We want a small quadcopter for people who have never flown one, children included. They'll hit walls, furniture and each other's shins, so it should be a foam ring-guarded quadcopter: every rotor turns inside a soft foam ring. It's a cheap toy, sold in gift and hobby shops, and we plan on 50,000 a year. You choose how it's made and who makes it.

For the shelf box, keep it within 370 mm each way and 90 mm high, standing on its feet. It should weigh under 140 g ready to fly. An optional 10 g camera will hang under the middle later, so it must lift that too, and I want 25 mm clear under there. People give up on toys that land after three minutes, so aim for 0.13 hours on a charge, just under 8 minutes, at about 14 W. Our USB charger is already bought: it takes one 3.7 V lithium cell with the red JST RCY plug. The handset is ours too, at 2.4 GHz, and should work out to 50 m.

It has to hold itself level, and a beginner must see which end is the nose, also at dusk. They'll land hard: take 1 m/s onto all four feet, and count on 14 N down through the middle. Swapping the battery must need no tools. Small motors wear out, so one motor should be replaceable without soldering and without throwing away an arm.

---

### What 14 W has to lift

I design for 110 g, or 120 g with the camera. That is 0.12 × 9.81 = 1.18 N, about 0.3 N a rotor. Steering needs a reserve, so I aim for 0.5 N a rotor at full throttle.

At 3.7 V, 14 W is 3.8 A. Over 0.13 h that uses 0.49 Ah, so a 650 mAh cell keeps a quarter in hand at that power. It measures 25 × 43 × 9 mm and weighs 18 g.

The landing puts 14 / 4 = 3.5 N on each foot.

### Large slow rotors, so gears

The simplest drive is a small propeller straight on each motor. For a given thrust the ideal power rises as the diameter falls. At 0.27 N a 55 mm propeller needs about 1.9 W in the air, and a 135 mm rotor needs 0.76 W. With four of them and real losses, the small ones miss 14 W.

The 370 mm limit would allow rotors of about 155 mm, which save another 13% of ideal power. The foam rings would grow with them, so I stop at 135 mm.

Such a rotor takes 3.5 mN m in a hover and 6 mN m at 5,600 rpm. A coreless 8.5 × 20 mm motor (50,000 rpm unloaded at 3.7 V, 0.55 ohm) gives 0.71 mN m an ampere. At its 2 A that is 1.4 mN m, too little for direct drive.

One 6:1 spur stage settles it. At full throttle the motor turns at 33,600 rpm and generates 2.49 V. With 3.45 V left at its terminals it draws (3.45 − 2.49) / 0.55 = 1.75 A. That makes 1.75 × 0.71 × 6 = 7.5 mN m at the rotor, before friction, against 6 needed.

The teeth are module 0.3, 11 on 66, with centres 11.55 mm apart. The nylon pinion runs on an acetal gear, and the tooth force is 6 / 9.9 = 0.6 N.

### A spindle that stays upright

Each rotor sits on a 2 mm stainless steel shaft in two oiled bronze bushes, 20.8 mm apart between centres. The 0.04 mm running clearance tips the blade by about 0.1 mm at its end. A single 2 mm bush would allow over 1 mm. Ball bearings would run more freely, but they cost more, and this is a cheap toy.

Thrust passes from the rotor's cross screw to the shaft, from the shaft's head to the gear's hub, and through a nylon washer into the lower bush.

### Foam for the knocks, carbon for the loads

The rotors stand 163 mm apart. Each ring has a 148 mm bore, opening to 150 mm at the rim, and leaves about 7 mm round the blade tips. Neighbouring rings merge into one hull, 330 mm across.

I consider letting this hull hold the arms. A landing levers an arm's inner end with about 3.5 × 89 / 14 = 22 N. Spread over 4 × 7 mm that is 0.8 MPa, and light bead foam crushes at about a quarter of that. So the foam only guards, and a small frame carries the loads.

The arms could be moulded with that frame. A solid 4 mm square ABS arm would bend about 17 mm under 3.5 N, while a carbon tube of 4 mm with 0.5 mm walls bends about 0.6 mm. Its stress at the frame's edge is 3.5 × 89 / 7.3 = 43 MPa, which is low for pultruded carbon. I buy the tube cut to 70 mm.

### Clamping four booms with one plate

The centre frame has four channels underneath. Small ribs hold each boom during assembly. The battery cradle then closes from below, and its four screws draw a 0.15 mm gap shut, which squeezes the booms.

In a landing the boom tries to lever the cradle off, with about 3.5 × 89 / 11.7 = 27 N on the screw beside it. Each screw head therefore sits in a lug that joins the cage's rail to the rib under the boom.

The cell slides in from the tail. A sprung tongue hooks 2 mm behind it and is pulled down by thumb. The tongue strains by 1.5 × 1.5 × 2 / 18.9² = 1.3%. ABS takes that once; its life over many cell changes must be tested, and the tongue lengthened if it cracks. The cage's underside is 28 mm above the ground.

A bare cage would give the camera no hold, so a self-adhesive hook pad of 20 × 15 mm sits under it. The pad is 1.5 mm deep, since more than 3 mm would eat into the 25 mm clear. The camera carries the loop half.

### One moulding at each corner

The pod combines bearing tower, motor sleeve, boom socket and foot, so the gear centres depend on one mould. The foot covers only the outer side of the gear, which leaves the mesh open for cleaning.

The motor drops in from above until two fingers hook over its end. With the spindle out, a thin pin pushes a worn motor back up from below.

### Making 50,000

That volume pays for moulds. Frame, cradle, pods and hull washer are injection moulded in ABS, and the rotors in polypropylene, left and right handed. Frame and cradle need no slides. The pod needs three, from above, from below and along the boom.

The hull is fused from beads in a shut mould. Its canopy is vacuum-formed PVC, taped on. The shaft is headed from wire, then drilled and ground.

### Leads, board and light

The 35 mm square board carries the inertial sensor that keeps the craft level. It sits between silicone rings. Its wire aerial is a quarter wave long and lies in the hull's bay.

Each motor's pair runs inside its boom. The flat board plug is 2.8 mm across its lugs and passes the 3 mm bore. A second plug at the pod frees the motor without soldering. These plugs carry 2.5 A, against 1.75 × (4.2 / 3.7)² = 2.25 A from a full cell. That is over the motors' 2 A, so the controller must cap the throttle.

Moulded jaws take a pull on the supply leads.

The cell flies on an XT30 plug, rated for 15 A lasting. The red JST RCY plug is rated for 3 A, and would carry 3.8 A in a hover, about 7 A at full throttle and up to 7 × (4.2 / 3.7)² = 9 A from a freshly charged cell. That won't do for a child's toy, even for flights of minutes, so it serves the charger only. Its lead is 12 mm long. Lead and plug reach 29 mm from the cell, and the nearest blade is some 35 mm away. The flying plug hangs partly under the rear left rotor, on leads that can reach its blades, so the cradle needs a clip for it, not yet drawn.

The front rotors are orange and the rear ones grey, and an LED sits under the nose. As it points down, it is hard to see when the craft flies below eye level, so a second LED shines up and stands 0.9 mm out of the foam. Both share one pair of leads.

### Building and opening it

Bushes, motor, spindle and rotor go into each pod, then the boom. The boom is drilled through the pod's pilot hole and emptied of dust before its lead goes in. The four arms press into the frame, the board goes on top, and its plugs are pressed in while everything is open.

The hull is lowered on and held by four screws from below, which bite into a washer under the canopy. The cradle, the camera's pad and the cell come last. The supply leads pass the cradle through a hole of 8 × 5 mm, too small for the flying plug's fixed half, so that is soldered on and sleeved once they hang through. Holes in the cradle reach the hull's screws, so with the cell out the hull comes off alone; the lights' plug is then pulled from the board.

### Check against the brief

- **Size:** met, 330 × 330 mm against 370 mm, and 80.3 mm high against 90 mm.
- **Mass under 140 g:** to be weighed. I carry 110 g, and a cautious sum with leads reaches 122 g, 2 g of it for the flying plug, the second LED and the camera's pad. Both need foam of 45 g/L. The hull is about 460 cm³, so a 150 g/L grade adds 48 g and misses the limit.
- **25 mm under the middle:** met, 26.5 mm below the camera's pad. The battery's plug hangs lower, behind the cage.
- **10 g camera:** lift to be tested, 2.0 N estimated against 1.18 N, or against 0.142 × 9.81 = 1.39 N if the grilles named below bring the craft to 132 g. Whether the hook pad keeps hold of it in a hard landing is to be tested too.
- **14 W and 0.13 h:** 14 W is missed with the grilles named below, which take the hover to as much as 18.4 W. The craft must shed up to 22 g, or the buyer be asked for more power. The 0.13 h is to be tested, since it would then use 18.4 × 0.13 = 2.39 Wh of the cell's 0.65 × 3.7 = 2.41 Wh. That leaves under 1%, so at this weight the cell must grow.
- **3.7 V and the red plug:** met. The red plug fits the charger, and the flying plug's 15 A stands above the 9 A that a freshly charged cell can drive. Its warming must be measured. It also parts more stiffly than the red one, so a child's pull on it is to be tested. With two plugs the cell can be charged while it still feeds the craft, and the rotors could start on the charger's cable. The cell's label must therefore say to part the flying plug first.
- **50 m range:** to be tested.
- **Knocks:** to be tested. If a wall pushes the foam through the 7 mm round the blade tips, the rings must thicken.
- **Landing:** to be tested. The boom holds at 14 N, but that load implies stopping in about 4 mm. A hard floor gives less and could put some 50 N into the craft, and the clamp screws are what I would watch. They would take 27 × 50 / 14 = 96 N each, and must grow if they pull out.
- **Holding level:** to be tested. The silicone rings are too stiff to stop the motors' main tone, so the sensor's filter has to.
- **Nose visible:** met by day from above or below, through the rotors' colours. At eye level the rings hide the blades, so the hull's nose needs a colour too. Dusk is to be tested with both LEDs, since from behind the hump hides the upper one until the craft is some 12° below the eye. Just below eye level the hull hides the lower one as well, so a tail light in another colour must be added.
- **Battery without tools:** met, since thumb and fingertip free the cell, except for the child's pull on the plug, which is still open.
- **Motor replacement:** met, with the hull off, a small screwdriver and a pin, if spare motors come with pinion and plug fitted.
- **Cheap:** not costed. Moulds, parts and assembly must be priced, and a maker chosen, before release.

Guarding fingers is missed. The rings guard from the side only. Fingers can still reach the blades from above and below. Each ring needs a removable grille above and below its rotor, too fine for a child's finger. Its shape has to be worked out: the upper one must arch over blades that stand 0.2 mm above the rim, the lower one must pass round pod and boom, and each must stay stiff at 10 / 8 = 1.25 g. Lift, flying time and the push of a finger must be tested with the grilles on, and all eight together may weigh 10 g at most. On top of the cautious 122 g that already takes the hover to 14 × (132 / 110)^1.5 = 18.4 W, since power rises faster than weight.

### Bare blades

The grilles aren't in the model that follows. They hold up its release, since a child could be cut.

design.py (build123d, millimetres) builds the pieces and their assembly, and ends with product, the parts list, where each made piece names the folder of its shop programs. Its other words: bodies: what moves as one, the first standing still; joins: how the copies of a body hold; joints: a tree, each at 0 in the pose drawn; couples: gears, screws, belts and cables; cables: drawn only; order: each copy with the way it comes from, and how far; show: about six seconds of the product at work; limbs: a latch, tab or flap that bends as part of its piece; yearly: how many are made in a year; spec: the ratings, loads, sizes and flows of such a product; drives: what moves each axis; tools: tool points with their payload; balances: it walks, flies, swims or balances. Part 1 of 2:

FILE: design.py
"""Foam ring-guarded toy quadcopter: four geared rotors in a one-piece bead-foam hull. +y is the nose."""
import math
from functools import cache

from build123d import *


ON_BASE = (Align.CENTER, Align.CENTER, Align.MIN)
DRAFT = 1
PRESS, PLUG_GRIP = 0.04, 0.02  # interference on the gear's knurl, and of a plug in its socket
SEAT_GAP, CRUSH, CRUSH_R = 0.05, 0.05, 0.4  # a moulded seat stands off its part, and grips it by round ribs that crush
LEAD_IN, ROOT_R = 0.3, 0.25
CORNER_R = 0.5  # inside corners between moulded walls
SHUT_OFF = 4  # lean of the faces on which a mould's halves shut

# Layout
HALF_PITCH = 81.5
CORNERS = [(-1, 1), (1, 1), (1, -1), (-1, -1)]  # front left, front right, rear right, rear left
DIAGONALS = [135, 45, -45, -135]
ARM_REACH = HALF_PITCH * math.sqrt(2)

# Hull
HULL_Z, CREASE_Z, RIM_Z = 42, 55.5, 63
RING_R, RING_CREASE_R, RIM_R = 83.5, 82.8, 79
BORE_R, BORE_CREASE_R, BORE_RIM_R = 74, 74.3, 75
RIM_EDGE, LOWER_EDGE, WEB_LOWER_EDGE = 0.8, 1.2, 0.8
TAIL_Y, NOSE_Y, WEB_Z, WEB_EDGE = -158, 157, 57, 10
NOSE_RAMP_Y, NOSE_Z = 92, 54
RIB_PITCH, RIB_R, RIB_HEIGHT, RIB_START_Y = 27, 3.8, 1.7, -124
SIDE_WEB_X, SIDE_WEB_R, SIDE_WEB_Z, SIDE_WEB_EDGE, SIDE_WEB_ARC = 140, 66, 53.5, 7, 64
HUMP_AXIS_Z = 43
HUMP = [(-106, 22.5), (-90, 26.3), (-65, 31.3), (-30, 35.7), (0, 37), (25, 36.2), (48, 33), (65, 27.3), (80, 18.5)]  # y, radius
RIVET_R, RIVET_HEIGHT, WALL_RIVET_HEIGHT = 1, 0.6, 0.35
RIM_RIVET_STEP, WALL_RIVET_STEP, BORE_RIVET_STEP = 10, 12, 20
WALL_RIVET_ROWS = [(0.62, 9), (0.16, 5)]  # share of the way from crease to rim, rivets to each side
UNDER_RIVET_R, OUTER_RIVET_R, OUTER_RIVETS = 76.5, 80.7, 5  # a row on each side of the underside's seam
HUMP_HALF_WIDTH = 34
DECK_RIVETS = [(36, -8), (36, 0), (36, 8), (45, 0), (55, 0)]
SIDE_RIVETS = [(110, 0), (124, -6), (124, 6)]
NOSE_RIVETS = [(0, 116), (-8, 129), (8, 129), (-17, 141), (0, 141), (17, 141)]
TAIL_RIVETS = [(0, -118), (-11, -131), (11, -131), (-13, -144), (13, -144)]
SEAM_R, SEAM_X, SEAM_Y, SEAM_WIDTH, SEAM_DEPTH = 78.5, 120, 131, 1.2, 1
BAY, BAY_WALL, BAY_LEDGE, BAY_Z = (60, 104), 5.5, 3.3, 58  # bay for frame and board, with a ledge that sits on the frame's rim
NOTCH_R, NOTCH_L, NOTCH_PLAY = 37, 14, 0.2  # notches over the booms
LIGHT_Y, LIGHT_Z, LIGHT_POCKET_D = 141, 44.7, 3.9
UP_LIGHT_Y, UP_LIGHT_Z, UP_LIGHT_HOLE_D, LIGHT_RIM_T = 126, 55, 3.1, 1  # the second light's rim stops under a shoulder at this height
SLIT_WIDTH, SLIT_Z = 2, 49.2  # depth of the slit for the light's leads
WASHER_D, WASHER_ARM, WASHER_T, WASHER_Z, FOAM_SQUEEZE = 9, 3, 1.2, 63, 0.5  # four-armed hull washer under the canopy
HOLLOW, HOLLOW_WALL = (44, 110), 5  # hollow in the hump, under the canopy

# Canopy
CANOPY_T, TAPE_T, CANOPY_Z, CANOPY_TRIM_R = 0.27, 0.05, 63.3, 74.5

# Screws: thread, length, pilot hole
FRAME_SCREW, FRAME_SCREW_L, FRAME_PILOT, FRAME_CLEAR = 1.7, 6, 1.3, 1.9
SMALL_SCREW, SMALL_SCREW_L, SMALL_PILOT = 1.4, 4, 1.1
ROTOR_SCREW, ROTOR_SCREW_L, ROTOR_PILOT = 1.2, 5, 0.95

# Boom
BOOM, BOOM_Z = 4, 42.5
BOOM_WALL, BOOM_L = 0.5, 70  # wall and hidden length
BOOM_START = 25.5  # from the rotor shaft
BOOM_HOLE_D = 1  # takes the point of the pod's screw with play
BOOM_END_R = ARM_REACH - BOOM_START - BOOM_L

# Gearing, tooth counts
MODULE, PINION_TEETH, GEAR_TEETH, SHIFT, PRESSURE_ANGLE, DEDENDUM = 0.3, 11, 66, 0.3, 20, 1.35
PINION_BACKLASH, GEAR_BACKLASH = 0.03, 0.05  # the mesh runs with its centres 0.1 near or far
RATIO = GEAR_TEETH / PINION_TEETH
MOTOR_X = MODULE * (PINION_TEETH + GEAR_TEETH) / 2
GEAR_Z, GEAR_FACE, GEAR_WEB, GEAR_RIM_R = 25.2, 2.4, 1, 8.5
GEAR_HUB_D, GEAR_HUB_Z, GEAR_HUB_TOP = 4.4, 21.5, 28.1
GEAR_HOLES, GEAR_HOLE_D, GEAR_HOLE_R = 6, 3.6, 5.4
PINION_FACE, PINION_BORE = 3.4, 0.96  # pressed on the motor's plain shaft

# Coreless motor 8520, shaft down
MOTOR_D, MOTOR_L, MOTOR_Z, MOTOR_SHAFT_D, MOTOR_SHAFT_L = 8.5, 20, 30.3, 1, 5.5
MOTOR_TOP = MOTOR_Z + MOTOR_L
MOTOR_LEAD_Y, WINDING_R, WINDING_T = 2, 3.6, 0.35  # winding

# Rotor shaft and bushes
SHAFT_D, KNURL_D, JOURNAL_D = 2, 2.1, 1.96
SHAFT_TOP, SHAFT_HEAD_D, SHAFT_HEAD_T, KNURL_TOP = 62, 3.2, 0.8, 27.5
FLAT_Y, FLAT_Z, FLAT_PLAY = 0.7, 55.5, 0.02  # a flat clocks the rotor, and its shoulder stops it at the cross hole
BUSH_D, BUSH_L, THRUST_T, END_PLAY = 4, 2, 0.3, 0.5
LOWER_BUSH_Z, UPPER_BUSH_Z = GEAR_HUB_TOP + THRUST_T, 49.2

# Pod: x runs from the rotor shaft along the boom
WALL = 1.1
PLATE_Z, PLATE_T, PLATE_CROWN = 28.6, 2.2, 0.4
FOOT_R, FOOT_TOP_R, FOOT_WALL, SOLE_H, FOOT_CORNER = 13, 12.5, 1.8, 2.8, 2.2
LEG_WIDTH, SIDE_LEG_X = 4.4, -4.2
TOWER_R, TOWER_SLOT, TOWER_SLOT_Z, SHAFT_WAY_D = 3.3, 3.4, (33, 44.5), 2.8
CUP_R, CUP_Z, CUP_TOP, CUP_GROOVE = 5.3, 45.5, 51, (3, 4.3)
SLEEVE_R, SLEEVE_TOP, SLEEVE_GRIP_TOP, PINION_WAY_D = 5.4, 51.5, 40.3, 5.2
SLEEVE_WINDOWS, SLEEVE_WINDOW = (33, 43.3), (4, 3.4)
FINGER_SLITS, FINGER_SLIT, FINGER_Z, FINGER_TOP, FINGER_HOOK = (117, 158), 1, 43.3, 53.3, 0.4  # two sprung fingers hook over the motor's end
HOOK_Z = MOTOR_TOP - LEAD_IN
SOCKET, SOCKET_END, WIRE_WAY, WIRE_WAY_BEND = BOOM + 2 * WALL, 34, 3.2, 2
BOOM_SCREW_X, BOOM_BOSS_D, BOOM_RIB_PITCH = 28.5, 3.4, 2.4
BOOM_BOSS_Y = BOOM / 2 - BOOM_WALL + SMALL_SCREW_L  # the screw's head seats with its point in the boom's wall, flush with the bore
HOLDER_X, HOLDER_Z = 23.1, 33
HOLDER_TOP = BOOM_Z - SOCKET / 2

# The motors' two-pole plugs and sockets, 1.25 mm pitch (Molex PicoBlade)
POLE_PITCH, POD_SOCKET, PLUG, PLUG_DEPTH = 1.25, (3.2, 4.25), (2.3, 3.35, 4), 3
PLUG_PROUD = PLUG[2] - PLUG_DEPTH

# The board's plugs and sockets, 1.2 mm pitch (JST ACH), sized for two poles: a motor's plug passes through a boom, and is pressed in from above
HEADER, HEADER_FRONT, HEADER_FLOOR, HEADER_PITCH = (4.3, 4.2, 1.4), 2.3, 0.3, 1.2
FLAT_PLUG, FLAT_PLUG_LUGS = (3.7, 2.3, 1.1), (1, 2.8)
MOTOR_POLES, LIGHT_POLES = 2, 3  # the light takes the outer two of three, so that its plug goes into no motor's socket
PLUS_SIDE = 1  # the plus pole lies on a socket's own +y side; its leads leave toward its own +x

# Rotor
ROTOR_R, BLADE_Z, BLADE_CAMBER, BLADE_STEP = 67.5, 60.6, 0.012, 7  # blade form
BLADE = [(0, 1.8), (0.27, 1.6), (0.38, 1.25), (0.36, 1.05), (0.32, 0.95), (0.28, 0.9), (0.245, 0.85), (0.215, 0.8), (0.19, 0.8), (0.17, 0.8), (0.155, 0.8)]  # slope, thickness at each step
LEADING_EDGE = [(0, 2.3), (6, 3), (14, 6), (26, 8), (44, 7.3), (62, 4.6)]
TRAILING_EDGE = [(62, -5), (44, -9), (26, -10.5), (14, -7), (6, -3), (0, -2.3)]
BLADE_SHEET = 13
HUB_D, HUB_TOP, HUB_SEAT_Y, HUB_SEAT_D = 5.5, 62.5, 2.3, 2.6
HUB_DISC_D, HUB_DISC_Z, HUB_DISC_TOP = 11, 59.6, 61.9
HUB_Z = UPPER_BUSH_Z + BUSH_L + END_PLAY
CROSS_Z, CROSS_D = 57.9, 1.3  # the shaft's cross hole, square to its flat
ROTOR_ANGLES = [20, -20, -25, 25]

# Centre frame
FRAME_Z, FRAME_HALF, FRAME_CORNER_R = BOOM_Z + BOOM / 2, 26.5, 34
DECK_T, FRAME_RIM_H = 1.4, 7
FRAME_TOP = FRAME_Z + DECK_T
LEDGE_Z = FRAME_TOP + FRAME_RIM_H
CHANNEL_H, CHANNEL_RIBS, FRAME_WINDOW = 3, (22, 31), 25  # ribs at these radii hold each arm until the cradle clamps it
LEAD_SLOT, LIGHT_HOLE, LIGHT_HOLE_Y = (3.4, 10), (4.4, 5), 20.5
GRIP_Y, GRIP_L, GRIP_GAP = -22, 3, 1.3  # jaws that pinch the supply leads
POST_R, POST_D, POST_CORE_D, POST_SEAT_Z, POST_CORE_Z = 22.5, 6.2, 4.2, BAY_Z - 0.6, BAY_Z - 1.8
CLAMP_X, CLAMP_Y, BOSS_BLEND = 19, 12.5, 1  # each clamp screw's boss runs into the wall of its boom's channel
CLAMP_SCREWS = [(x * CLAMP_X, y * CLAMP_Y) for x, y in CORNERS]
DOWELS, DOWEL_D = [(22.5, 7), (-22.5, -7)], 1.8
BOSS_D, CLAMP_GAP = 3.8, 0.15  # the screws draw this gap shut, and so squeeze the booms

# Control board
BOARD, BOARD_T, BOARD_Z, BOARD_CORNER = 35, 1, 51.5, 2
BOARD_TOP = BOARD_Z + BOARD_T
BOARD_HOLE_R, BOARD_HOLE_D, BOARD_POST_D, SPIGOT_D = 14.7, 3.2, 4.8, 2.9
PAD_D, PAD_T, PAD_FITTED = 5, 1.5, 1.2  # a ring on each side of the board, squeezed by a fifth
SHOULDER_Z, SPIGOT_TOP = BOARD_Z - PAD_FITTED, BOARD_TOP + PAD_FITTED
HEADER_R, LIGHT_HEADER = 19.2, (5.8, 14.3)
SUPPLY_PADS, SUPPLY_HOLE_D = [(4.8, -14.7), (-4.8, -14.7)], 1.1
AERIAL_PAD, AERIAL_HOLE_D, AERIAL_WAY = (-5, 15.7), 0.7, 90
AERIAL_D, AERIAL_LEGS, AERIAL_BEND = 0.6, (4.5, 28), 1.5  # a quarter wave at 2.4 GHz above the board

# Battery and cradle
CELL, CELL_EDGE, CELL_PLAY, CELL_SWELL = (25, 43, 9), 2.5, 0.4, 1
BELLY, BELLY_R, BELLY_CORNER, BELLY_T = (66, 120), 75.5, 5, 1
CRADLE_TOP = BOOM_Z - BOOM / 2
CRADLE_Z = CRADLE_TOP - BELLY_T
CELL_Z = CRADLE_Z - CELL_SWELL - CELL[2]
CAGE_X, CAGE_Y = CELL[0] / 2 + CELL_PLAY, CELL[1] / 2 + CELL_PLAY
CAGE_WALL, CAGE_FLOOR = 1.2, 1.5
CAGE_Z = CELL_Z - CAGE_FLOOR
CAGE_H = CRADLE_Z - CAGE_Z
STRAPS, STRAP_RAMP = [(-3, 3), (8, CAGE_Y + CAGE_WALL)], (1.5, 0.7)  # from y, to y; length and depth of the lead-in
FINGER_NOTCH, FINGER_NOTCH_Y = 17, 13  # a fingertip pushes the cell out from the nose
RAIL_X, RAIL_H, RIB_END_H = CAGE_X + CAGE_WALL / 2, 6.5, 1.5  # rails beside the cell and ribs under the booms
LUG_D, LUG_H, LUG_WELL_D, LUG_WELL_EDGE = 6, 1.5, 3.8, 0.15  # a lug round each clamp screw's head ties it to rail and rib
TONGUE_WIDTH, TONGUE_END, TONGUE_GAP = 14, -31, 1  # sprung tongue with a thumb tab
HOOK_H, HOOK_CREST, HOOK_RAMP, TONGUE_SWING = 2, 1.2, 25, 6.5  # its hook behind the cell, and the angle that frees it
DRIVER_D = 4.6  # ways for the driver to the hull's screws
SUPPLY_WAY, SUPPLY_WAY_AT = (8, 5), (-17.8, -29.5)  # the supply leads come down beside the cell's way in
POWER_PLUG, POWER_PLUG_AT, POWER_PITCH = (10.2, 24, 5.2), (-18.4, -49, 21), 5  # XT30, for flying
CHARGE_PLUG, CHARGE_PLUG_AT, CHARGE_PITCH = (6.4, 20, 3.8), (8, -43.5, 34), 2.5  # JST RCY, for the charger; its lead is too short to reach a blade
CAMERA_PAD, CAMERA_PAD_Y = (20, 15, 1.5), 5  # hook pad across both straps, clear of tongue and finger notch


def level(z):
    return Plane.XY.offset(z)


def taper(height, angle=DRAFT):
    return height * math.tan(math.radians(angle))


def polar(r, angle, z=0):
    return Vector(r * math.cos(math.radians(angle)), r * math.sin(math.radians(angle)), z)


def ring_centres():
    return [(x * HALF_PITCH, y * HALF_PITCH) for x, y in CORNERS]


def peg(d, z0, z1, draft=DRAFT, tip=0.0):
    """A round post of diameter d at z0 that narrows toward z1, where it may have a chamfered tip."""
    with BuildPart() as part:
        with BuildSketch(Plane.XZ) as section:
            Polygon((0, z0), (d / 2, z0), (d / 2 - taper(abs(z1 - z0), draft), z1), (0, z1), align=None)
            if tip:
                chamfer(corner_near(section, d / 2, z1), tip)
        revolve(axis=Axis.Z)
    return part.part


def turned(*profile, rounded=()):
    """A solid of revolution about z from (radius, z) points; those in rounded get the moulded corner radius."""
    with BuildPart() as part:
        with BuildSketch(Plane.XZ) as section:
            Polygon(*profile, align=None)
            for point in rounded:
                fillet(corner_near(section, *point), CORNER_R)
        revolve(axis=Axis.Z)
    return part.part


def ribbed(room, d, count, floor, mouth, draft=0):
    """The room of a round seat, less the ribs that grip a part of diameter d; they lead in toward the mouth."""
    rib = peg(2 * CRUSH_R, floor, mouth, draft, LEAD_IN - taper(abs(mouth - floor), draft))
    with BuildPart() as seat:
        add(room)
        with PolarLocations(d / 2 - CRUSH + CRUSH_R, count, 180 / count):
            add(rib, mode=Mode.SUBTRACT)
    return seat.part


def corner_near(sketch, x, y):
    return sketch.vertices().sort_by_distance((x, y, 0))[0]


def inside_corners(part):
    """The edges at which two faces of a solid meet in a hollow corner."""
    found, faces = [], [(face, face.edges()) for face in part.faces()]
    for edge in part.edges():
        at = edge @ 0.5
        normals = [face.normal_at(at) for face, rim in faces if edge in rim]
        if len(normals) == 2 and normals[0].get_angle(normals[1]) > 10 and part.is_inside(at + (normals[0] - normals[1]) * 0.02):
            found.append(edge)
    return found


@cache
def hump(lift=0.0):
    """The spindle-shaped hump along the hull's back, lifted off the foam by lift."""
    curve = Edge.make_spline([Vector(r, y) for y, r in HUMP])
    points = [curve @ (k / 16) + (curve % (k / 16)).rotate(Axis.Z, -90) * lift for k in range(17)]
    with BuildPart() as part:
        with BuildSketch(level(HUMP_AXIS_Z)):
            with BuildLine():
                Spline(*points)
                Polyline(points[-1], (0, points[-1].Y), (0, points[0].Y), points[0])
            make_face()
        revolve(axis=Axis((0, 0, HUMP_AXIS_Z), (0, -1, 0)), revolution_arc=180)
    return part.part


def rivet_places():
    """A plane on the skin for each rivet bump, its z pointing out of the foam."""
    spots = []
    lean = math.atan2(RING_CREASE_R - RIM_R, RIM_Z - CREASE_Z)
    for (x, y), out in zip(ring_centres(), DIAGONALS):
        centre = Vector(x, y)
        for angle in range(RIM_RIVET_STEP // 2, 360, RIM_RIVET_STEP):
            at = centre + polar((RIM_R + BORE_RIM_R) / 2, angle, RIM_Z)
            if abs(at.X) > HUMP_HALF_WIDTH or not HUMP[0][0] - 3 < at.Y < HUMP[-1][0] + 2:
                spots.append((at, Vector(0, 0, 1)))
        for share, count in WALL_RIVET_ROWS:
            r, z = RING_CREASE_R - share * (RING_CREASE_R - RIM_R), CREASE_Z + share * (RIM_Z - CREASE_Z)
            for k in range(-count, count + 1):
                angle = out + k * WALL_RIVET_STEP
                spots.append((centre + polar(r, angle, z), polar(math.cos(lean), angle, math.sin(lean))))
        for angle in range(BORE_RIVET_STEP // 2, 360, BORE_RIVET_STEP):
            spots.append((centre + polar(BORE_CREASE_R, angle, CREASE_Z - 1.5), polar(-1, angle)))
            at = centre + polar(UNDER_RIVET_R, angle, HULL_Z)
            if abs(at.X) > BELLY[0] / 2 + RIVET_R or abs(at.Y) > BELLY[1] / 2 + RIVET_R:
                spots.append((at, Vector(0, 0, -1)))
        for k in range(-OUTER_RIVETS, OUTER_RIVETS + 1):
            spots.append((centre + polar(OUTER_RIVET_R, out + k * WALL_RIVET_STEP, HULL_Z), Vector(0, 0, -1)))
    spots += [(Vector(side * x, y, RIM_Z), Vector(0, 0, 1)) for x, y in DECK_RIVETS for side in (-1, 1)]
    spots += [(Vector(side * x, y, SIDE_WEB_Z + 2.5 * (SIDE_WEB_X - x) / (SIDE_WEB_X - HALF_PITCH - 12)), Vector(0, 0, 1)) for x, y in SIDE_RIVETS for side in (-1, 1)]
    spots += [(Vector(x, y, RIM_Z - (RIM_Z - NOSE_Z) * (y - NOSE_RAMP_Y) / (NOSE_Y - NOSE_RAMP_Y)), Vector(0, 0, 1)) for x, y in NOSE_RIVETS]
    spots += [(Vector(x, y, WEB_Z), Vector(0, 0, 1)) for x, y in TAIL_RIVETS]
    return [Plane(at - out * (RIVET_R - (RIVET_HEIGHT if out.Z == 1 else WALL_RIVET_HEIGHT)), z_dir=out) for at, out in spots]


def boom_notches():
    with BuildPart() as notches:
        with BuildSketch(level(HULL_Z)):
            with PolarLocations(NOTCH_R, 4, 45):
                Rectangle(NOTCH_L, BOOM + 2 * NOTCH_PLAY)
        extrude(amount=FRAME_Z + NOTCH_PLAY - HULL_Z)
    return notches.part


def between_ducts(width, length, duct_r, corner):
    """A rectangle about the centre, scalloped by the four ducts."""
    with BuildSketch() as plan:
        Rectangle(width, length)
        with Locations(*ring_centres()):
            Circle(duct_r, mode=Mode.SUBTRACT)
        fillet(plan.vertices(), corner)
    return plan.sketch


def seam_plan(out):
    """The underside's seam runs round the outside of the rings and straight across the four webs."""
    with BuildSketch() as plan:
        with Locations(*ring_centres()):
            Circle(SEAM_R + out)
        Rectangle(2 * (SEAM_X + out), 2 * HALF_PITCH)
        Rectangle(2 * HALF_PITCH, 2 * (SEAM_Y + out))
    return plan.sketch


def hull_bay():
    # Bay over the belly plate; above the frame's rim it narrows and fits round the four posts
    width, length = BAY
    lower = between_ducts(width, length, BORE_R + BAY_WALL, 3)
    upper = between_ducts(2 * (FRAME_HALF - DECK_T), length - 2, BORE_R + BAY_WALL + BAY_LEDGE, 3)
    with BuildPart() as bay:
        with BuildSketch(level(HULL_Z)):
            add(lower)
        extrude(amount=LEDGE_Z - HULL_Z, taper=DRAFT)
        with BuildSketch(level(LEDGE_Z)):
            add(upper)
        extrude(amount=BAY_Z - LEDGE_Z, taper=DRAFT)
        with PolarLocations(POST_R, 4):
            add(peg(POST_D + 0.6, LEDGE_Z, BAY_Z, 3))
    return bay.part


@cache
def make_hull():
    web_lean = taper(WEB_Z - HULL_Z, 3)
    with BuildPart() as disc:
        with BuildSketch(Plane.XZ) as section:
            Polygon((0, HULL_Z), (RING_R, HULL_Z), (RING_CREASE_R, CREASE_Z), (RIM_R, RIM_Z), (0, RIM_Z), align=None)
            fillet(corner_near(section, RIM_R, RIM_Z), RIM_EDGE)
            fillet(corner_near(section, RING_R, HULL_Z), LOWER_EDGE)
        revolve(axis=Axis.Z)
    with BuildPart() as side_web:
        with BuildSketch(Plane.XZ) as section:
            neck = SIDE_WEB_X + SIDE_WEB_R - HALF_PITCH
            Polygon((SIDE_WEB_R, HULL_Z), (neck + 2, HULL_Z), (neck + 2, RIM_Z), (neck - 2, RIM_Z), (neck - 12, SIDE_WEB_Z + 2.5),
                    (SIDE_WEB_R + web_lean, SIDE_WEB_Z), align=None)
            fillet(corner_near(section, SIDE_WEB_R, SIDE_WEB_Z), SIDE_WEB_EDGE)
            chamfer(corner_near(section, SIDE_WEB_R, HULL_Z), WEB_LOWER_EDGE)
        revolve(axis=Axis.Z, revolution_arc=SIDE_WEB_ARC)
    with BuildPart() as rib:
        sunk = RIB_R - RIB_HEIGHT
        with BuildLine(Plane.YZ) as spine:
            FilletPolyline((RIB_START_Y + 14, WEB_Z - RIB_R - 0.5), (RIB_START_Y - 10, WEB_Z - sunk), (TAIL_Y + web_lean + sunk, WEB_Z - sunk),
                           (TAIL_Y + sunk, HULL_Z - 2), radius=WEB_EDGE - sunk)
        path = spine.wire()
        with BuildSketch(Plane(path @ 0, x_dir=(path % 0).cross(Vector(-1, 0, 0)), z_dir=path % 0)):
            Circle(RIB_R)
        sweep(path=path)
        split(bisect_by=level(HULL_Z))
    with BuildPart() as bore:
        with BuildSketch(Plane.XZ) as section:
            lip = BORE_R + 2 * LOWER_EDGE
            Polygon((0, HULL_Z - 1), (lip, HULL_Z - 1), (lip, HULL_Z), (BORE_R, HULL_Z), (BORE_CREASE_R, CREASE_Z), (BORE_RIM_R, RIM_Z),
                    (BORE_RIM_R + taper(20), RIM_Z + 20), (0, RIM_Z + 20), align=None)
            fillet(corner_near(section, BORE_R, HULL_Z), LOWER_EDGE)
        revolve(axis=Axis.Z)
    bay, notches, seam = hull_bay(), boom_notches(), [seam_plan(side * SEAM_WIDTH / 2) for side in (1, -1)]
    floor = WASHER_Z + FOAM_SQUEEZE
    well = turned((0, BAY_Z), (BOSS_D / 2, BAY_Z), (BOSS_D / 2 + 0.1, floor), (WASHER_D / 2 + 0.3, floor), (WASHER_D / 2 + 0.8, RIM_Z + 20), (0, RIM_Z + 20))
    with BuildPart() as hull:
        # Deck with the nose and tail webs
        with BuildSketch(Plane.YZ) as section:
            Polygon((TAIL_Y, HULL_Z), (NOSE_Y, HULL_Z), (NOSE_Y - web_lean, NOSE_Z), (NOSE_RAMP_Y, RIM_Z), (HUMP[0][0] - 1, RIM_Z),
                    (HUMP[0][0] - 5, WEB_Z), (TAIL_Y + web_lean, WEB_Z), align=None)
            fillet([corner_near(section, y, WEB_Z) for y in (TAIL_Y, NOSE_Y)], WEB_EDGE)
            chamfer([corner_near(section, y, HULL_Z) for y in (TAIL_Y, NOSE_Y)], WEB_LOWER_EDGE)
        extrude(amount=HALF_PITCH - 1, both=True)
        with Locations(*ring_centres()):
            add(disc.part)
        with PolarLocations(SIDE_WEB_X + SIDE_WEB_R, 2):
            add(side_web.part, rotation=(0, 0, 180 - SIDE_WEB_ARC / 2))
        with GridLocations(RIB_PITCH, 0, 3, 1):
            add(rib.part)
        add(hump())
        # Rotor ducts, and the seam on the underside
        with Locations(*ring_centres()):
            add(bore.part, mode=Mode.SUBTRACT)
        with BuildSketch(level(HULL_Z)):
            add(seam[0])
            add(seam[1], mode=Mode.SUBTRACT)
        extrude(amount=SEAM_DEPTH, mode=Mode.SUBTRACT)
        # Bay, and wells for the hull washer's bosses
        add(bay, mode=Mode.SUBTRACT)
        with PolarLocations(POST_R, 4):
            add(well, mode=Mode.SUBTRACT)
        # Hollow under the canopy
        with BuildSketch(level(floor)) as hollow:
            Rectangle(*HOLLOW)
            with Locations(*ring_centres()):
                Circle(BORE_RIM_R + HOLLOW_WALL + taper(40), mode=Mode.SUBTRACT)
            fillet(hollow.vertices(), 3)
        extrude(amount=20, taper=-DRAFT, mode=Mode.SUBTRACT)
        # Notches over the booms
        add(notches, mode=Mode.SUBTRACT)
        # Pocket for the light, and the slit for its leads
        with BuildSketch(level(HULL_Z)):
            with Locations((0, (BAY[1] / 2 + LIGHT_Y) / 2)):
                Rectangle(SLIT_WIDTH + 0.2, LIGHT_Y - BAY[1] / 2 + 6)
        extrude(amount=SLIT_Z - HULL_Z, taper=DRAFT, mode=Mode.SUBTRACT)
        with Locations((0, LIGHT_Y, HULL_Z)):
            Cylinder(LIGHT_POCKET_D / 2, LIGHT_Z - HULL_Z, align=ON_BASE, mode=Mode.SUBTRACT)
        # The second light goes in from below too, and looks out of the nose's top
        with Locations((0, UP_LIGHT_Y, HULL_Z)):
            Cylinder(LIGHT_POCKET_D / 2, UP_LIGHT_Z - HULL_Z, align=ON_BASE, mode=Mode.SUBTRACT)
            Cylinder(UP_LIGHT_HOLE_D / 2, RIM_Z - HULL_Z, align=ON_BASE, mode=Mode.SUBTRACT)
        with Locations(*rivet_places()):
            Sphere(RIVET_R, rotation=(0, 90, 0))
    return hull.part


@cache
def make_canopy():
    with BuildPart() as canopy:
        add(hump(TAPE_T + CANOPY_T))
        add(hump(TAPE_T), mode=Mode.SUBTRACT)
        with Locations((0, HUMP[0][0] + 0.3, CANOPY_Z)):
            Box(100, 200, 30, align=(Align.CENTER, Align.MIN, Align.MIN), mode=Mode.INTERSECT)
        with BuildSketch(level(HULL_Z)):
            with Locations(*ring_centres()):
                Circle(CANOPY_TRIM_R)
        extrude(amount=50, mode=Mode.SUBTRACT)
    return canopy.part


def make_hull_washer():
    # Lies captive under the canopy; its bosses reach down through the foam to the frame's posts and take the hull's screws from below
    foot = POST_SEAT_Z - WASHER_Z
    boss = peg(BOSS_D, 0, foot, 0.5, LEAD_IN)
    pilot = turned((0, foot), (FRAME_PILOT / 2 + 0.2, foot), (FRAME_PILOT / 2, foot + 0.3), (FRAME_PILOT / 2, WASHER_T), (0, WASHER_T))
    with BuildPart() as washer:
        with BuildSketch() as plan:
            Rectangle(2 * POST_R, WASHER_ARM)
            Rectangle(WASHER_ARM, 2 * POST_R)
            fillet(plan.vertices().sort_by_distance((0, 0, 0))[:4], WASHER_ARM)
            with PolarLocations(POST_R, 4):
                Circle(WASHER_D / 2)
        extrude(amount=WASHER_T)
        with PolarLocations(POST_R, 4):
            add(boss)
            add(pilot, mode=Mode.SUBTRACT)
        fillet([e for e in washer.edges().filter_by(GeomType.CIRCLE) if abs(2 * e.radius - BOSS_D) < 0.01], ROOT_R)
    return washer.part


def frame_outline(inset=0.0):
    side, across = 2 * (FRAME_HALF - inset), 2 * (FRAME_CORNER_R - inset)
    with BuildSketch() as outline:
        Rectangle(side, side)
        Rectangle(across, across, rotation=45, mode=Mode.INTERSECT)
        fillet(outline.vertices(), 2.5 - inset)
    return outline.sketch


def clamp_bosses():
    """Bosses for the clamp screws, each blended into the wall of its boom's channel."""
    centre = Vector(CLAMP_X, CLAMP_Y)
    wall = Vector(1, 1) * (CLAMP_X + CLAMP_Y) / 2 + polar(SOCKET / 2, -45)
    tip = peg(BOSS_D - 2 * taper(CHANNEL_H), FRAME_Z - CHANNEL_H, CRADLE_TOP + CLAMP_GAP)
    with BuildPart() as bosses:
        with BuildSketch(level(FRAME_Z)) as plan:
            with Locations(Location(centre, 135)):
                Circle(BOSS_D / 2)
            with Locations(wall):
                Rectangle(BOSS_D + 3 * BOSS_BLEND, WALL / 2, rotation=45, align=(Align.CENTER, Align.MIN))
            fillet(plan.vertices().sort_by_distance(wall)[:2], BOSS_BLEND)
        extrude(amount=-CHANNEL_H, taper=DRAFT)
        with Locations(centre):
            add(tip)
        mirror(about=Plane.XZ)
        mirror(about=Plane.YZ)
    return bosses.part


def make_frame():
    # Centre frame: four boom channels below, posts for board and hull above
    post = peg(POST_D, FRAME_TOP, BAY_Z, 0.5, LEAD_IN)
    post_rooms = [peg(POST_CORE_D, FRAME_Z, POST_CORE_Z, 0.5), peg(FRAME_CLEAR, POST_SEAT_Z, POST_CORE_Z, 0), peg(BOSS_D + 0.1, BAY_Z, POST_SEAT_Z, 10)]
    board_post = [peg(BOARD_POST_D, FRAME_TOP, SHOULDER_Z), peg(SPIGOT_D, SHOULDER_Z, SPIGOT_TOP, 0.5, 0.15)]
    board_post_rooms = [peg(BOARD_POST_D - 2 * WALL, FRAME_Z, SHOULDER_Z - DECK_T), peg(SMALL_PILOT + 0.05, SPIGOT_TOP, SHOULDER_Z - DECK_T, 0.6)]
    bosses, rib = clamp_bosses(), peg(2 * CRUSH_R, FRAME_Z, FRAME_Z - CHANNEL_H + LEAD_IN, 0, LEAD_IN)
    dowel, outline = peg(DOWEL_D, FRAME_Z, CRADLE_Z, tip=LEAD_IN), frame_outline()
    channel_r = BOOM_END_R - SEAT_GAP
    channel_l, channel_w = FRAME_CORNER_R - 0.5 - channel_r, BOOM + 2 * SEAT_GAP
    with BuildPart() as channel:
        with BuildSketch(level(FRAME_Z)):
            with Locations((channel_r - WALL, 0)):
                Rectangle(channel_l + WALL, SOCKET, align=(Align.MIN, Align.CENTER))
                Rectangle(WALL, WIRE_WAY, align=(Align.MIN, Align.CENTER), mode=Mode.SUBTRACT)
            with Locations((channel_r, 0)):
                Rectangle(channel_l, channel_w, align=(Align.MIN, Align.CENTER), mode=Mode.SUBTRACT)
        extrude(amount=-CHANNEL_H)
        lips = channel.edges().filter_by(Axis.X).group_by(Axis.Z)[0]
        chamfer([e for e in lips if abs(abs(e.center().Y) - channel_w / 2) < 0.01], LEAD_IN)
        with Locations(*[(r, 0) for r in CHANNEL_RIBS]), GridLocations(0, BOOM + 2 * (CRUSH_R - CRUSH), 1, 2):
            add(rib)
    inside = frame_outline(DECK_T)
    with BuildPart() as rim:
        with BuildSketch(level(FRAME_TOP)):
            add(outline)
        extrude(amount=FRAME_RIM_H, taper=DRAFT)
        with BuildSketch(level(FRAME_TOP)):
            add(inside)
        extrude(amount=FRAME_RIM_H, taper=-DRAFT, mode=Mode.SUBTRACT)
    with BuildPart() as frame:
        with BuildSketch(level(FRAME_Z)):
            add(outline)
            RectangleRounded(FRAME_WINDOW, FRAME_WINDOW, 1, mode=Mode.SUBTRACT)
            with Locations(*[(x, y + 2) for x, y in SUPPLY_PADS]):
                RectangleRounded(*LEAD_SLOT, 1, mode=Mode.SUBTRACT)
            with Locations((LIGHT_HEADER[0], LIGHT_HOLE_Y)):
                RectangleRounded(*LIGHT_HOLE, 1, mode=Mode.SUBTRACT)
            with PolarLocations(BOARD_HOLE_R, 4):
                Circle(BOARD_POST_D / 2 + 2 * ROOT_R)
        extrude(amount=DECK_T)
        # Rim that seats the hull, and carries a landing from boom to boom
        add(rim.part)
        # Jaws that take a pull on the supply leads off their solder
        with BuildSketch(level(FRAME_Z)):
            with Locations(*[(x, GRIP_Y) for x, _ in SUPPLY_PADS]):
                with GridLocations(GRIP_GAP + WALL, 0, 2, 1):
                    RectangleRounded(WALL, GRIP_L, 0.5)
        extrude(amount=-CHANNEL_H)
        with PolarLocations(0, 4, 45):
            add(channel.part)
        with PolarLocations(POST_R, 4):
            add(post)
            add(post_rooms, mode=Mode.SUBTRACT)
        with PolarLocations(BOARD_HOLE_R, 4):
            add(board_post)
            add(board_post_rooms, mode=Mode.SUBTRACT)
        add(bosses)
        with Locations(*CLAMP_SCREWS):
            Hole(FRAME_PILOT / 2)
        with Locations(*DOWELS):
            add(dowel)
        rounds = frame.edges().filter_by(GeomType.CIRCLE).filter_by_position(Axis.Z, FRAME_Z - 0.01, FRAME_TOP + 0.01)
        roots = [e for e in rounds if e.is_closed and round(2 * e.radius, 2) in (POST_D, BOARD_POST_D, DOWEL_D)]
        fillet(roots + [e for e in rounds if round(2 * e.radius, 2) == BOSS_D], ROOT_R)
    return frame.part


def cage_openings():
    """What lies open between the rails: the cell's way in, the gap between the straps, and the notch for a fingertip."""
    (rear, gap_start), (gap_end, _) = STRAPS
    half, lean = CAGE_X + taper(CAGE_H, 0.5), taper(CAGE_H, SHUT_OFF)
    with BuildPart() as ways:
        with BuildSketch(Plane.XZ) as section:
            Polygon((-half - taper(CAGE_H), CAGE_Z), (half + taper(CAGE_H), CAGE_Z), (half, CRADLE_Z), (-half, CRADLE_Z), align=None)
            fillet(section.vertices().group_by(Axis.Y)[-1], CORNER_R)
            with Locations((0, CAGE_Z)):
                Rectangle(2 * FRAME_CORNER_R, CAGE_H - RAIL_H, align=(Align.CENTER, Align.MIN))
        extrude(amount=FRAME_CORNER_R, both=True)
        with BuildSketch(Plane.YZ):
            Polygon((-FRAME_CORNER_R, CAGE_Z), (rear, CAGE_Z), (rear - lean, CRADLE_Z), (-FRAME_CORNER_R, CRADLE_Z), align=None)
            Polygon((gap_start, CAGE_Z), (gap_end, CAGE_Z), (gap_end - lean, CRADLE_Z), (gap_start + lean, CRADLE_Z), align=None)
        extrude(amount=FRAME_CORNER_R, both=True, mode=Mode.INTERSECT)
        with BuildSketch(level(CAGE_Z)):
            with Locations((0, FINGER_NOTCH_Y)):
                RectangleRounded(FINGER_NOTCH, CELL[1], 4, align=(Align.CENTER, Align.MIN))
        extrude(amount=CAGE_H, taper=SHUT_OFF)
    return ways.part


def cage_block():
    """The cage from outside, before it is opened, with a rib under each boom; the rear ribs funnel the cell in."""
    start, flare = RAIL_X * math.sqrt(2), taper(CAGE_H)
    with BuildPart() as rib:
        with BuildSketch(level(CRADLE_Z)):
            with Locations((start - 2, 0)):
                RectangleRounded(FRAME_CORNER_R - start + 2, CAGE_WALL, 0.4, align=(Align.MIN, Align.CENTER))
        extrude(amount=-RAIL_H, taper=DRAFT)
        with BuildSketch(Plane.XZ):
            Polygon((start + 3, CRADLE_Z - RAIL_H), (FRAME_CORNER_R, CRADLE_Z - RAIL_H), (FRAME_CORNER_R, CRADLE_Z - RIB_END_H), align=None)
        extrude(amount=CAGE_WALL, both=True, mode=Mode.SUBTRACT)
    with BuildPart() as block:
        with BuildSketch(level(CRADLE_Z)) as plan:
            with Locations((0, -RAIL_X)):
                Rectangle(2 * (CAGE_X + CAGE_WALL + flare), RAIL_X + STRAPS[1][1] + flare, align=(Align.CENTER, Align.MIN))
            fillet(plan.vertices().group_by(Axis.Y)[-1], CAGE_WALL + CORNER_R)
        extrude(amount=-CAGE_H, taper=DRAFT)
        with PolarLocations(0, 4, 45):
            add(rib.part)
    return block.part


def clamp_lugs():
    """Lugs under the belly plate, which lead a landing's load from the booms' ends to the clamp screws."""
    r = LUG_D / 2
    flank, on_rib = Vector(CLAMP_X, CLAMP_Y) + polar(r, 45), (CLAMP_X + CLAMP_Y) / 2 + r / math.sqrt(2)
    with BuildPart() as lugs:
        with BuildSketch(level(CRADLE_Z)):
            with BuildLine():
                Polyline(flank, (on_rib, on_rib), (RAIL_X, RAIL_X), (RAIL_X, CLAMP_Y - r), (CLAMP_X, CLAMP_Y - r))
                RadiusArc((CLAMP_X, CLAMP_Y - r), flank, -r)
            make_face()
        extrude(amount=-LUG_H, taper=DRAFT)
        mirror(about=Plane.XZ)
        mirror(about=Plane.YZ)
    return lugs.part


def cell_room():
    """Room for the cell, which opens upward through the belly plate."""
    with BuildPart() as room:
        with BuildSketch(level(CELL_Z)):
            with Locations((0, STRAPS[0][0] - 2)):
                RectangleRounded(2 * CAGE_X, CAGE_Y - STRAPS[0][0] + 2, CORNER_R + 0.2, align=(Align.CENTER, Align.MIN))
        extrude(amount=CRADLE_TOP - CELL_Z, taper=-0.5)
        fillet(room.edges().group_by(Axis.Z)[0], CORNER_R)
    return room.part


def over_tongue():
    """The tongue's plan, from the rear strap to the thumb tab; it widens up to the window in the belly plate."""
    with BuildPart() as prism:
        with BuildSketch(level(CAGE_Z)):
            with Locations((0, TONGUE_END)):
                RectangleRounded(TONGUE_WIDTH, STRAPS[0][1] - TONGUE_END - 1, 3, align=(Align.CENTER, Align.MIN))
        extrude(amount=CAGE_H, taper=-SHUT_OFF)
    return prism.part


def cradle_tongue():
    # The cell slides in over the hook's ramp and crest; the tab is pulled down to let it out
    crest, root, top = -CAGE_Y - HOOK_CREST, STRAPS[0][0], CELL_Z + HOOK_H
    prism, end = over_tongue(), TONGUE_END - TONGUE_GAP
    with BuildPart() as tongue:
        with BuildSketch(Plane.YZ) as section:
            Polygon((root, CAGE_Z), (root, CELL_Z), (-CAGE_Y, CELL_Z), (-CAGE_Y, top), (crest, top), (crest - HOOK_H / math.tan(math.radians(HOOK_RAMP)), CELL_Z),
                    (end, CELL_Z), (end, CAGE_Z), align=None)
            fillet(corner_near(section, crest, top), 2)
            fillet(corner_near(section, -CAGE_Y, top), 0.4)
            fillet(corner_near(section, -CAGE_Y, CELL_Z), ROOT_R)
        extrude(amount=TONGUE_WIDTH, both=True)
        add(prism, mode=Mode.INTERSECT)
        with BuildSketch(level(CAGE_Z)):
            SlotCenterPoint((0, (root - DRIVER_D - POST_R) / 2), (0, -POST_R), DRIVER_D)
        extrude(amount=CAGE_FLOOR + HOOK_H, mode=Mode.SUBTRACT)
    return tongue.part


def make_cradle():
    """Battery cage under a belly plate, which shuts the hull's bay, seats the foam and clamps the four booms in the frame's channels."""
    block, openings, room, tongue = cage_block(), cage_openings(), cell_room(), cradle_tongue()
    lugs, well = clamp_lugs(), peg(LUG_WELL_D, CRADLE_Z - LUG_H, CRADLE_Z, tip=LUG_WELL_EDGE)
    belly = between_ducts(*BELLY, BELLY_R, BELLY_CORNER)
    inside = between_ducts(*[size - 2 * BELLY_T for size in BELLY], BELLY_R + BELLY_T, BELLY_CORNER - BELLY_T)
    front = STRAPS[1][0]
    with BuildPart() as cradle:
        # Belly plate with its rim, notched for the booms
        with BuildSketch(level(CRADLE_Z)):
            add(belly)
        extrude(amount=HULL_Z - CRADLE_Z)
        fillet(cradle.edges().group_by(Axis.Z)[0], BELLY_T)
        with BuildSketch(level(CRADLE_TOP)):
            add(inside)
        extrude(amount=HULL_Z - CRADLE_TOP, mode=Mode.SUBTRACT)
        fillet(cradle.faces().filter_by(Plane.XY).sort_by(Axis.Z)[1].edges(), CORNER_R)
        with BuildSketch(level(CRADLE_TOP)):
            with PolarLocations(NOTCH_R, 4, 45):
                Rectangle(NOTCH_L, BOOM + 2 * NOTCH_PLAY)
        extrude(amount=HULL_Z - CRADLE_TOP, mode=Mode.SUBTRACT)
        # Cage: two straps, tied by a rail on each side of the cell, and the lugs for the clamp screws
        add([block, lugs])
        fillet(cradle.faces().filter_by(Plane.XY).filter_by_position(Axis.Z, CRADLE_Z - 0.01, CRADLE_Z + 0.01)[0].inner_wires()[0].edges(), CORNER_R)
        add([openings, room], mode=Mode.SUBTRACT)
        # The plate is open above straps and tongue, and guides the cell on each side of that
        with BuildSketch(level(CRADLE_Z)):
            with Locations((0, TONGUE_END - TONGUE_GAP)):
                RectangleRounded(TONGUE_WIDTH + 2 * TONGUE_GAP, -TONGUE_END + 3, 2, align=(Align.CENTER, Align.MIN))
            with Locations(SUPPLY_WAY_AT):
                RectangleRounded(*SUPPLY_WAY, 1)
            with PolarLocations(POST_R, 4):
                Circle(DRIVER_D / 2)
        extrude(amount=BELLY_T, mode=Mode.SUBTRACT)
        # Lead-in on the front strap
        with BuildSketch(Plane.YZ):
            length, depth = STRAP_RAMP
            Polygon((front + length, CELL_Z), (front - length, CELL_Z), (front - length, CELL_Z - 2 * depth), align=None)
        extrude(amount=CAGE_X - 2 * CORNER_R, both=True, mode=Mode.SUBTRACT)
        add(tongue)
        with Locations(*CLAMP_SCREWS):
            Hole(FRAME_CLEAR / 2)
            add(well, mode=Mode.SUBTRACT)
        with Locations(*DOWELS):
            Hole(DOWEL_D / 2 + 0.05)
    return cradle.part


def foot_room():
    """Inside of the foot, with the seat of the lower bush."""
    seat, top = BUSH_D / 2 + SEAT_GAP, LOWER_BUSH_Z + BUSH_L
    room = turned((0, 0), (FOOT_R - FOOT_WALL, 0), (FOOT_TOP_R - FOOT_WALL, PLATE_Z), (seat + LEAD_IN, PLATE_Z), (seat, PLATE_Z + LEAD_IN), (seat, top),
                  (SHAFT_WAY_D / 2, top), (SHAFT_WAY_D / 2, TOWER_SLOT_Z[0]), (0, TOWER_SLOT_Z[0]), rounded=[(FOOT_TOP_R - FOOT_WALL, PLATE_Z)])
    return ribbed(room, BUSH_D, 6, top, PLATE_Z + LEAD_IN / 2)


def cup_room():
    """Seat of the upper bush."""
    seat = BUSH_D / 2 + SEAT_GAP
    room = turned((0, TOWER_SLOT_Z[1]), (SHAFT_WAY_D / 2, TOWER_SLOT_Z[1]), (SHAFT_WAY_D / 2 + 0.05, UPPER_BUSH_Z), (seat, UPPER_BUSH_Z),
                  (seat, CUP_TOP - LEAD_IN), (seat + LEAD_IN, CUP_TOP), (0, CUP_TOP))
    return ribbed(room, BUSH_D, 6, UPPER_BUSH_Z, CUP_TOP - LEAD_IN / 2)


def cup_groove():
    inner, outer = CUP_GROOVE
    floor = [(inner + 0.1, CUP_Z + 1.5), (outer - 0.1, CUP_Z + 1.5)]
    return turned(*floor, (outer, CUP_TOP), (inner, CUP_TOP), rounded=floor)


def in_fingers(*profile):
    """A section of (radius, z) points about the motor's axis, turned through the width of each finger."""
    first, last = FINGER_SLITS
    with BuildPart() as sector:
        with BuildSketch(Plane.XZ):
            Polygon(*profile, align=None)
        revolve(axis=Axis.Z, revolution_arc=last - first)
    return [Rot(0, 0, angle) * sector.part for angle in (first, -last)]


def motor_fingers():
    """Two sprung fingers of the sleeve, whose hooks lie on the chamfer of the motor's end."""
    seat, back = MOTOR_D / 2 + SEAT_GAP, SLEEVE_R - 0.1
    return in_fingers((seat, SLEEVE_GRIP_TOP), (back, SLEEVE_GRIP_TOP), (back, FINGER_TOP), (back - 0.6, FINGER_TOP), (seat - FINGER_HOOK, SLEEVE_TOP - 0.5),
                      (seat - FINGER_HOOK, HOOK_Z), (seat, HOOK_Z - 1))


def hook_ways():
    """Ways up through the sleeve's floor, whose cores form the undersides of the hooks; through them a pin pushes a worn motor out by its can."""
    seat, inner, top = MOTOR_D / 2 + SEAT_GAP, PINION_WAY_D / 2 - 0.6, HOOK_Z + FINGER_HOOK + 0.2
    return in_fingers((inner, PLATE_Z), (seat + taper(HOOK_Z - PLATE_Z, 0.6), PLATE_Z), (seat, HOOK_Z), (seat - FINGER_HOOK - 0.2, top), (inner, top))


def motor_room():
    """Pocket for an 8520 motor, with the slits beside its fingers; three tapered ribs grip the can's lower end and keep it square to the gear."""
    seat = MOTOR_D / 2 + SEAT_GAP
    mouth = seat + taper(SLEEVE_TOP - SLEEVE_GRIP_TOP, 0.6)
    bore = turned((0, PLATE_Z), (PINION_WAY_D / 2, PLATE_Z), (PINION_WAY_D / 2, MOTOR_Z), (seat, MOTOR_Z), (seat, SLEEVE_GRIP_TOP),
                  (mouth, SLEEVE_TOP - LEAD_IN), (mouth + LEAD_IN, SLEEVE_TOP), (0, SLEEVE_TOP))
    bore, fingers, ways = ribbed(bore, MOTOR_D, 3, MOTOR_Z, SLEEVE_GRIP_TOP - 1, 0.5), motor_fingers(), hook_ways()
    with BuildPart() as slit:
        with BuildSketch(level(FINGER_Z)):
            with Locations((SLEEVE_R + 0.2, 0)):
                Rectangle(2 * WALL, FINGER_SLIT, align=(Align.MAX, Align.CENTER))
        extrude(amount=FINGER_TOP - FINGER_Z, taper=-0.5)
    with BuildPart() as room:
        add(bore)
        add(fingers, mode=Mode.SUBTRACT)
        add(ways)
        with Locations(*[Rot(0, 0, side * angle) for angle in FINGER_SLITS for side in (-1, 1)]):
            add(slit.part)
    return Pos(MOTOR_X, 0) * room.part


def boom_room():
    """Socket for the boom with two ribs to a face; behind it a rounded elbow turns the lead's plug from the holder into the boom."""
    side, depth = BOOM + 2 * SEAT_GAP, SOCKET_END - BOOM_START
    floor = Plane.YZ.offset(BOOM_START).shift_origin((BOOM_START, 0, BOOM_Z))
    rib = peg(2 * CRUSH_R, 0, depth - LEAD_IN, 0, LEAD_IN)
    with BuildPart() as room:
        with BuildSketch(floor):
            Rectangle(side, side)
        extrude(amount=depth)
        with Locations(floor), PolarLocations(BOOM / 2 - CRUSH + CRUSH_R, 4), GridLocations(0, BOOM_RIB_PITCH, 1, 2):
            add(rib, mode=Mode.SUBTRACT)
        with BuildSketch(Plane.XZ) as elbow:
            back = HOLDER_X - WIRE_WAY / 2
            with Locations((back, BOOM_Z)):
                Rectangle(BOOM_START - back, WIRE_WAY, align=(Align.MIN, Align.CENTER))
            fillet(corner_near(elbow, back, BOOM_Z + WIRE_WAY), WIRE_WAY_BEND)
        extrude(amount=WIRE_WAY / 2, both=True)
        with BuildSketch(floor.offset(depth - LEAD_IN)):
            Rectangle(side, side)
        extrude(amount=LEAD_IN, taper=-45)
    return room.part


def holder_room():
    # Pocket for the socket of the motor's plug, with a rib on each face
    length, width = [size + 2 * SEAT_GAP for size in POD_SOCKET]
    x, y = [size / 2 - CRUSH + CRUSH_R for size in POD_SOCKET]
    rib = peg(2 * CRUSH_R, HOLDER_TOP, HOLDER_Z + LEAD_IN, 0, LEAD_IN)
    with BuildPart() as room:
        with Locations((HOLDER_X, 0, HOLDER_Z)):
            Box(length, width, HOLDER_TOP - HOLDER_Z, align=ON_BASE)
            Box(WIRE_WAY, WIRE_WAY, BOOM_Z - WIRE_WAY / 2 - HOLDER_Z, align=ON_BASE)
        with Locations((HOLDER_X - x, 0), (HOLDER_X + x, 0), (HOLDER_X, -y), (HOLDER_X, y)):
            add(rib, mode=Mode.SUBTRACT)
        with BuildSketch(level(HOLDER_Z + LEAD_IN)):
            with Locations((HOLDER_X, 0)):
                Rectangle(length, width)
        extrude(amount=LEAD_IN, dir=(0, 0, -1), taper=-45)
    return room.part


def neck_room():
    # Core between the motor's sleeve and the elbow
    start, end = MOTOR_X + SLEEVE_R + 0.2, HOLDER_X - POD_SOCKET[0] / 2 - WALL - 0.1
    with BuildPart() as room:
        with BuildSketch(level(HOLDER_TOP - CORNER_R)):
            with Locations((start, 0)):
                Rectangle(end - start, BOOM, align=(Align.MIN, Align.CENTER))
        extrude(amount=SOCKET - WALL + CORNER_R, taper=DRAFT)
        fillet(room.edges() - room.edges().group_by(Axis.Z)[0], CORNER_R)
    return room.part

def pod_body():
    """The pod above its foot, before it is cored."""
    tower = turned((0, PLATE_Z), (TOWER_R, PLATE_Z), (TOWER_R, CUP_Z - 0.4), (CUP_R, CUP_Z), (CUP_R, CUP_TOP - 0.4), (CUP_R - 0.4, CUP_TOP), (0, CUP_TOP))
    with BuildPart() as body:
        # Crowned plate over the gear
        with BuildSketch(level(PLATE_Z)):
            Circle(FOOT_TOP_R)
            Polygon((-FOOT_R, -FOOT_R), (0.5, -FOOT_R), (MOTOR_X, -3.5), (MOTOR_X, 3.5), (0.5, FOOT_R), (-FOOT_R, FOOT_R), align=None, mode=Mode.INTERSECT)
        extrude(amount=PLATE_T + PLATE_CROWN)
        with BuildSketch(Plane.YZ):
            top = PLATE_Z + PLATE_T
            Polygon((-FOOT_R, PLATE_Z), (FOOT_R, PLATE_Z), (FOOT_R, top - 0.1), (0, top + PLATE_CROWN), (-FOOT_R, top - 0.1), align=None)
        extrude(amount=20, both=True, mode=Mode.INTERSECT)
        # Bearing tower, motor sleeve and the web between them
        add(tower)
        with Locations((MOTOR_X, 0, PLATE_Z)):
            Cylinder(SLEEVE_R, SLEEVE_TOP - PLATE_Z, align=ON_BASE)
            Box(MOTOR_X, 2 * WALL, CUP_TOP - 1 - PLATE_Z, align=(Align.MAX, Align.CENTER, Align.MIN))
        # Boom socket with its gusset, the plug holder and the screw's boss
        with Locations((MOTOR_X, 0, BOOM_Z)):
            Box(SOCKET_END - MOTOR_X, SOCKET, SOCKET, align=(Align.MIN, Align.CENTER, Align.CENTER))
        with BuildSketch(Plane.XZ):
            roof = BOOM_Z + SOCKET / 2
            Polygon((MOTOR_X, roof), (SOCKET_END - 1, roof), (MOTOR_X + SLEEVE_R - 0.5, CUP_TOP - 1), (MOTOR_X, CUP_TOP - 1), align=None)
        extrude(amount=WALL / 2, both=True)
        with Locations((HOLDER_X, 0, HOLDER_Z)):
            Box(POD_SOCKET[0] + 2 * WALL, SOCKET, HOLDER_TOP - HOLDER_Z, align=ON_BASE)
        with BuildSketch(Plane.XZ):
            with Locations((BOOM_SCREW_X, BOOM_Z)):
                Circle(BOOM_BOSS_D / 2)
        extrude(amount=BOOM_BOSS_Y)
        # Inside corners on the way of a landing's load, from the plate to the boom
        fillet([e for e in inside_corners(body.solid()) if e.center().X > MOTOR_X or e.center().Z < CUP_Z], CORNER_R)
    return body.part


@cache
def make_pod():
    """Motor pod: bearing tower, motor sleeve, boom socket and three-legged foot in one moulding."""
    rooms = [foot_room(), cup_room(), cup_groove(), motor_room(), boom_room(), holder_room(), neck_room()]
    body, fingers = pod_body(), motor_fingers()
    cone = turned((0, 0), (FOOT_R, 0), (FOOT_TOP_R, PLATE_Z), (0, PLATE_Z))
    window_h = PLATE_Z - SOLE_H - 0.3
    with BuildPart() as window:
        with BuildSketch(Plane.XZ):
            with Locations((SIDE_LEG_X, SOLE_H)):
                RectangleRounded(20, window_h, FOOT_CORNER, align=(Align.MAX, Align.MIN))
        extrude(amount=20, both=True)
        with BuildSketch(Plane.YZ):
            with Locations((LEG_WIDTH / 2, SOLE_H)):
                RectangleRounded(18, window_h, FOOT_CORNER, align=(Align.MIN, Align.MIN))
        extrude(amount=-20, mode=Mode.INTERSECT)
        mirror(about=Plane.XZ)
    with BuildPart() as pod:
        # Foot: the outer half of a cone, with two windows
        add(cone)
        with BuildSketch(Plane.XZ) as half:
            Polygon((-20, 0), (-0.2, 0), (0.8, PLATE_Z), (-20, PLATE_Z), align=None)
            fillet(corner_near(half, 0, 0), FOOT_CORNER + 0.8)
        extrude(amount=20, both=True, mode=Mode.INTERSECT)
        add(window.part, mode=Mode.SUBTRACT)
        add(body)
        with Locations((MOTOR_X, 0)):
            add(fingers)
        add(rooms, mode=Mode.SUBTRACT)
        with BuildSketch(Plane.XZ):
            with Locations((BOOM_SCREW_X, BOOM_Z)):
                Circle(SMALL_PILOT / 2)
        extrude(amount=BOOM_BOSS_Y, mode=Mode.SUBTRACT)
        # Slot that shows the shaft, and windows that cool the motor; the closed ring under them ties the foot to the boom's socket
        with BuildSketch(Plane.XZ):
            with Locations((0, TOWER_SLOT_Z[0])):
                RectangleRounded(TOWER_SLOT, TOWER_SLOT_Z[1] - TOWER_SLOT_Z[0], ROOT_R, align=(Align.CENTER, Align.MIN))
            with Locations(*[(MOTOR_X, z) for z in SLEEVE_WINDOWS]):
                RectangleRounded(*SLEEVE_WINDOW, 0.5)
        extrude(amount=SLEEVE_R + 1, both=True, mode=Mode.SUBTRACT)
    return pod.part


def gear_outline(teeth, shift, backlash):
    """Involute spur teeth, the first on +x, thinned by their share of the backlash."""
    pressure = math.radians(PRESSURE_ANGLE)
    pitch_r = MODULE * teeth / 2
    base_r, root_r, tip_r = pitch_r * math.cos(pressure), pitch_r - MODULE * (DEDENDUM - shift), pitch_r + MODULE * (1 + shift)
    thick = MODULE * (math.pi / 2 + 2 * shift * math.tan(pressure)) - backlash

    def flank(r, angle, side):
        roll = math.acos(min(base_r / r, 1))
        half = thick / (2 * pitch_r) + (math.tan(pressure) - pressure) - (math.tan(roll) - roll)
        return polar(r, angle + side * math.degrees(half))

    start_r, step = max(base_r, root_r), 360 / teeth
    with BuildSketch() as outline:
        with BuildLine():
            for angle in (k * step for k in range(teeth)):
                for side in (-1, 1):
                    ThreePointArc(*[flank(r, angle, side) for r in (start_r, (start_r + tip_r) / 2, tip_r)])
                    if start_r > root_r:
                        Line(flank(root_r, angle, side), flank(start_r, angle, side))
                Line(flank(tip_r, angle, -1), flank(tip_r, angle, 1))
                Line(flank(root_r, angle, 1), flank(root_r, angle + step, -1))
        make_face()
    return outline.sketch


def make_gear():
    teeth, bore = gear_outline(GEAR_TEETH, -SHIFT, GEAR_BACKLASH), (KNURL_D - PRESS) / 2
    hub = turned((0, GEAR_HUB_Z), (GEAR_HUB_D / 2 - 0.1, GEAR_HUB_Z), (GEAR_HUB_D / 2, GEAR_Z), (GEAR_HUB_D / 2, GEAR_HUB_TOP), (0, GEAR_HUB_TOP))
    way = turned((0, GEAR_HUB_Z), (bore + LEAD_IN, GEAR_HUB_Z), (bore, GEAR_HUB_Z + LEAD_IN), (bore, GEAR_HUB_TOP), (0, GEAR_HUB_TOP))
    with BuildPart() as gear:
        with BuildSketch(level(GEAR_Z)):
            add(teeth)
        extrude(amount=GEAR_FACE)
        with Locations((0, 0, GEAR_Z + GEAR_WEB)):
            Cylinder(GEAR_RIM_R, GEAR_FACE, align=ON_BASE, mode=Mode.SUBTRACT)
        with PolarLocations(GEAR_HOLE_R, GEAR_HOLES):
            Hole(GEAR_HOLE_D / 2)
        add(hub)
        add(way, mode=Mode.SUBTRACT)
        roots = gear.edges().filter_by(GeomType.CIRCLE).filter_by_position(Axis.Z, GEAR_Z + GEAR_WEB - 0.01, GEAR_Z + GEAR_WEB + 0.01)
        fillet([e for e in roots if e.is_closed and e.radius > GEAR_HOLE_D / 2 + 0.1], ROOT_R)
    return gear.part


def make_pinion():
    teeth = gear_outline(PINION_TEETH, SHIFT, PINION_BACKLASH)
    with BuildPart() as pinion:
        with BuildSketch():
            add(teeth)
            Circle(PINION_BORE / 2, mode=Mode.SUBTRACT)
        extrude(amount=PINION_FACE)
        chamfer(pinion.edges().filter_by(GeomType.CIRCLE).group_by(Axis.Z)[-1].sort_by(SortBy.LENGTH)[-1], 0.15)
    return pinion.part
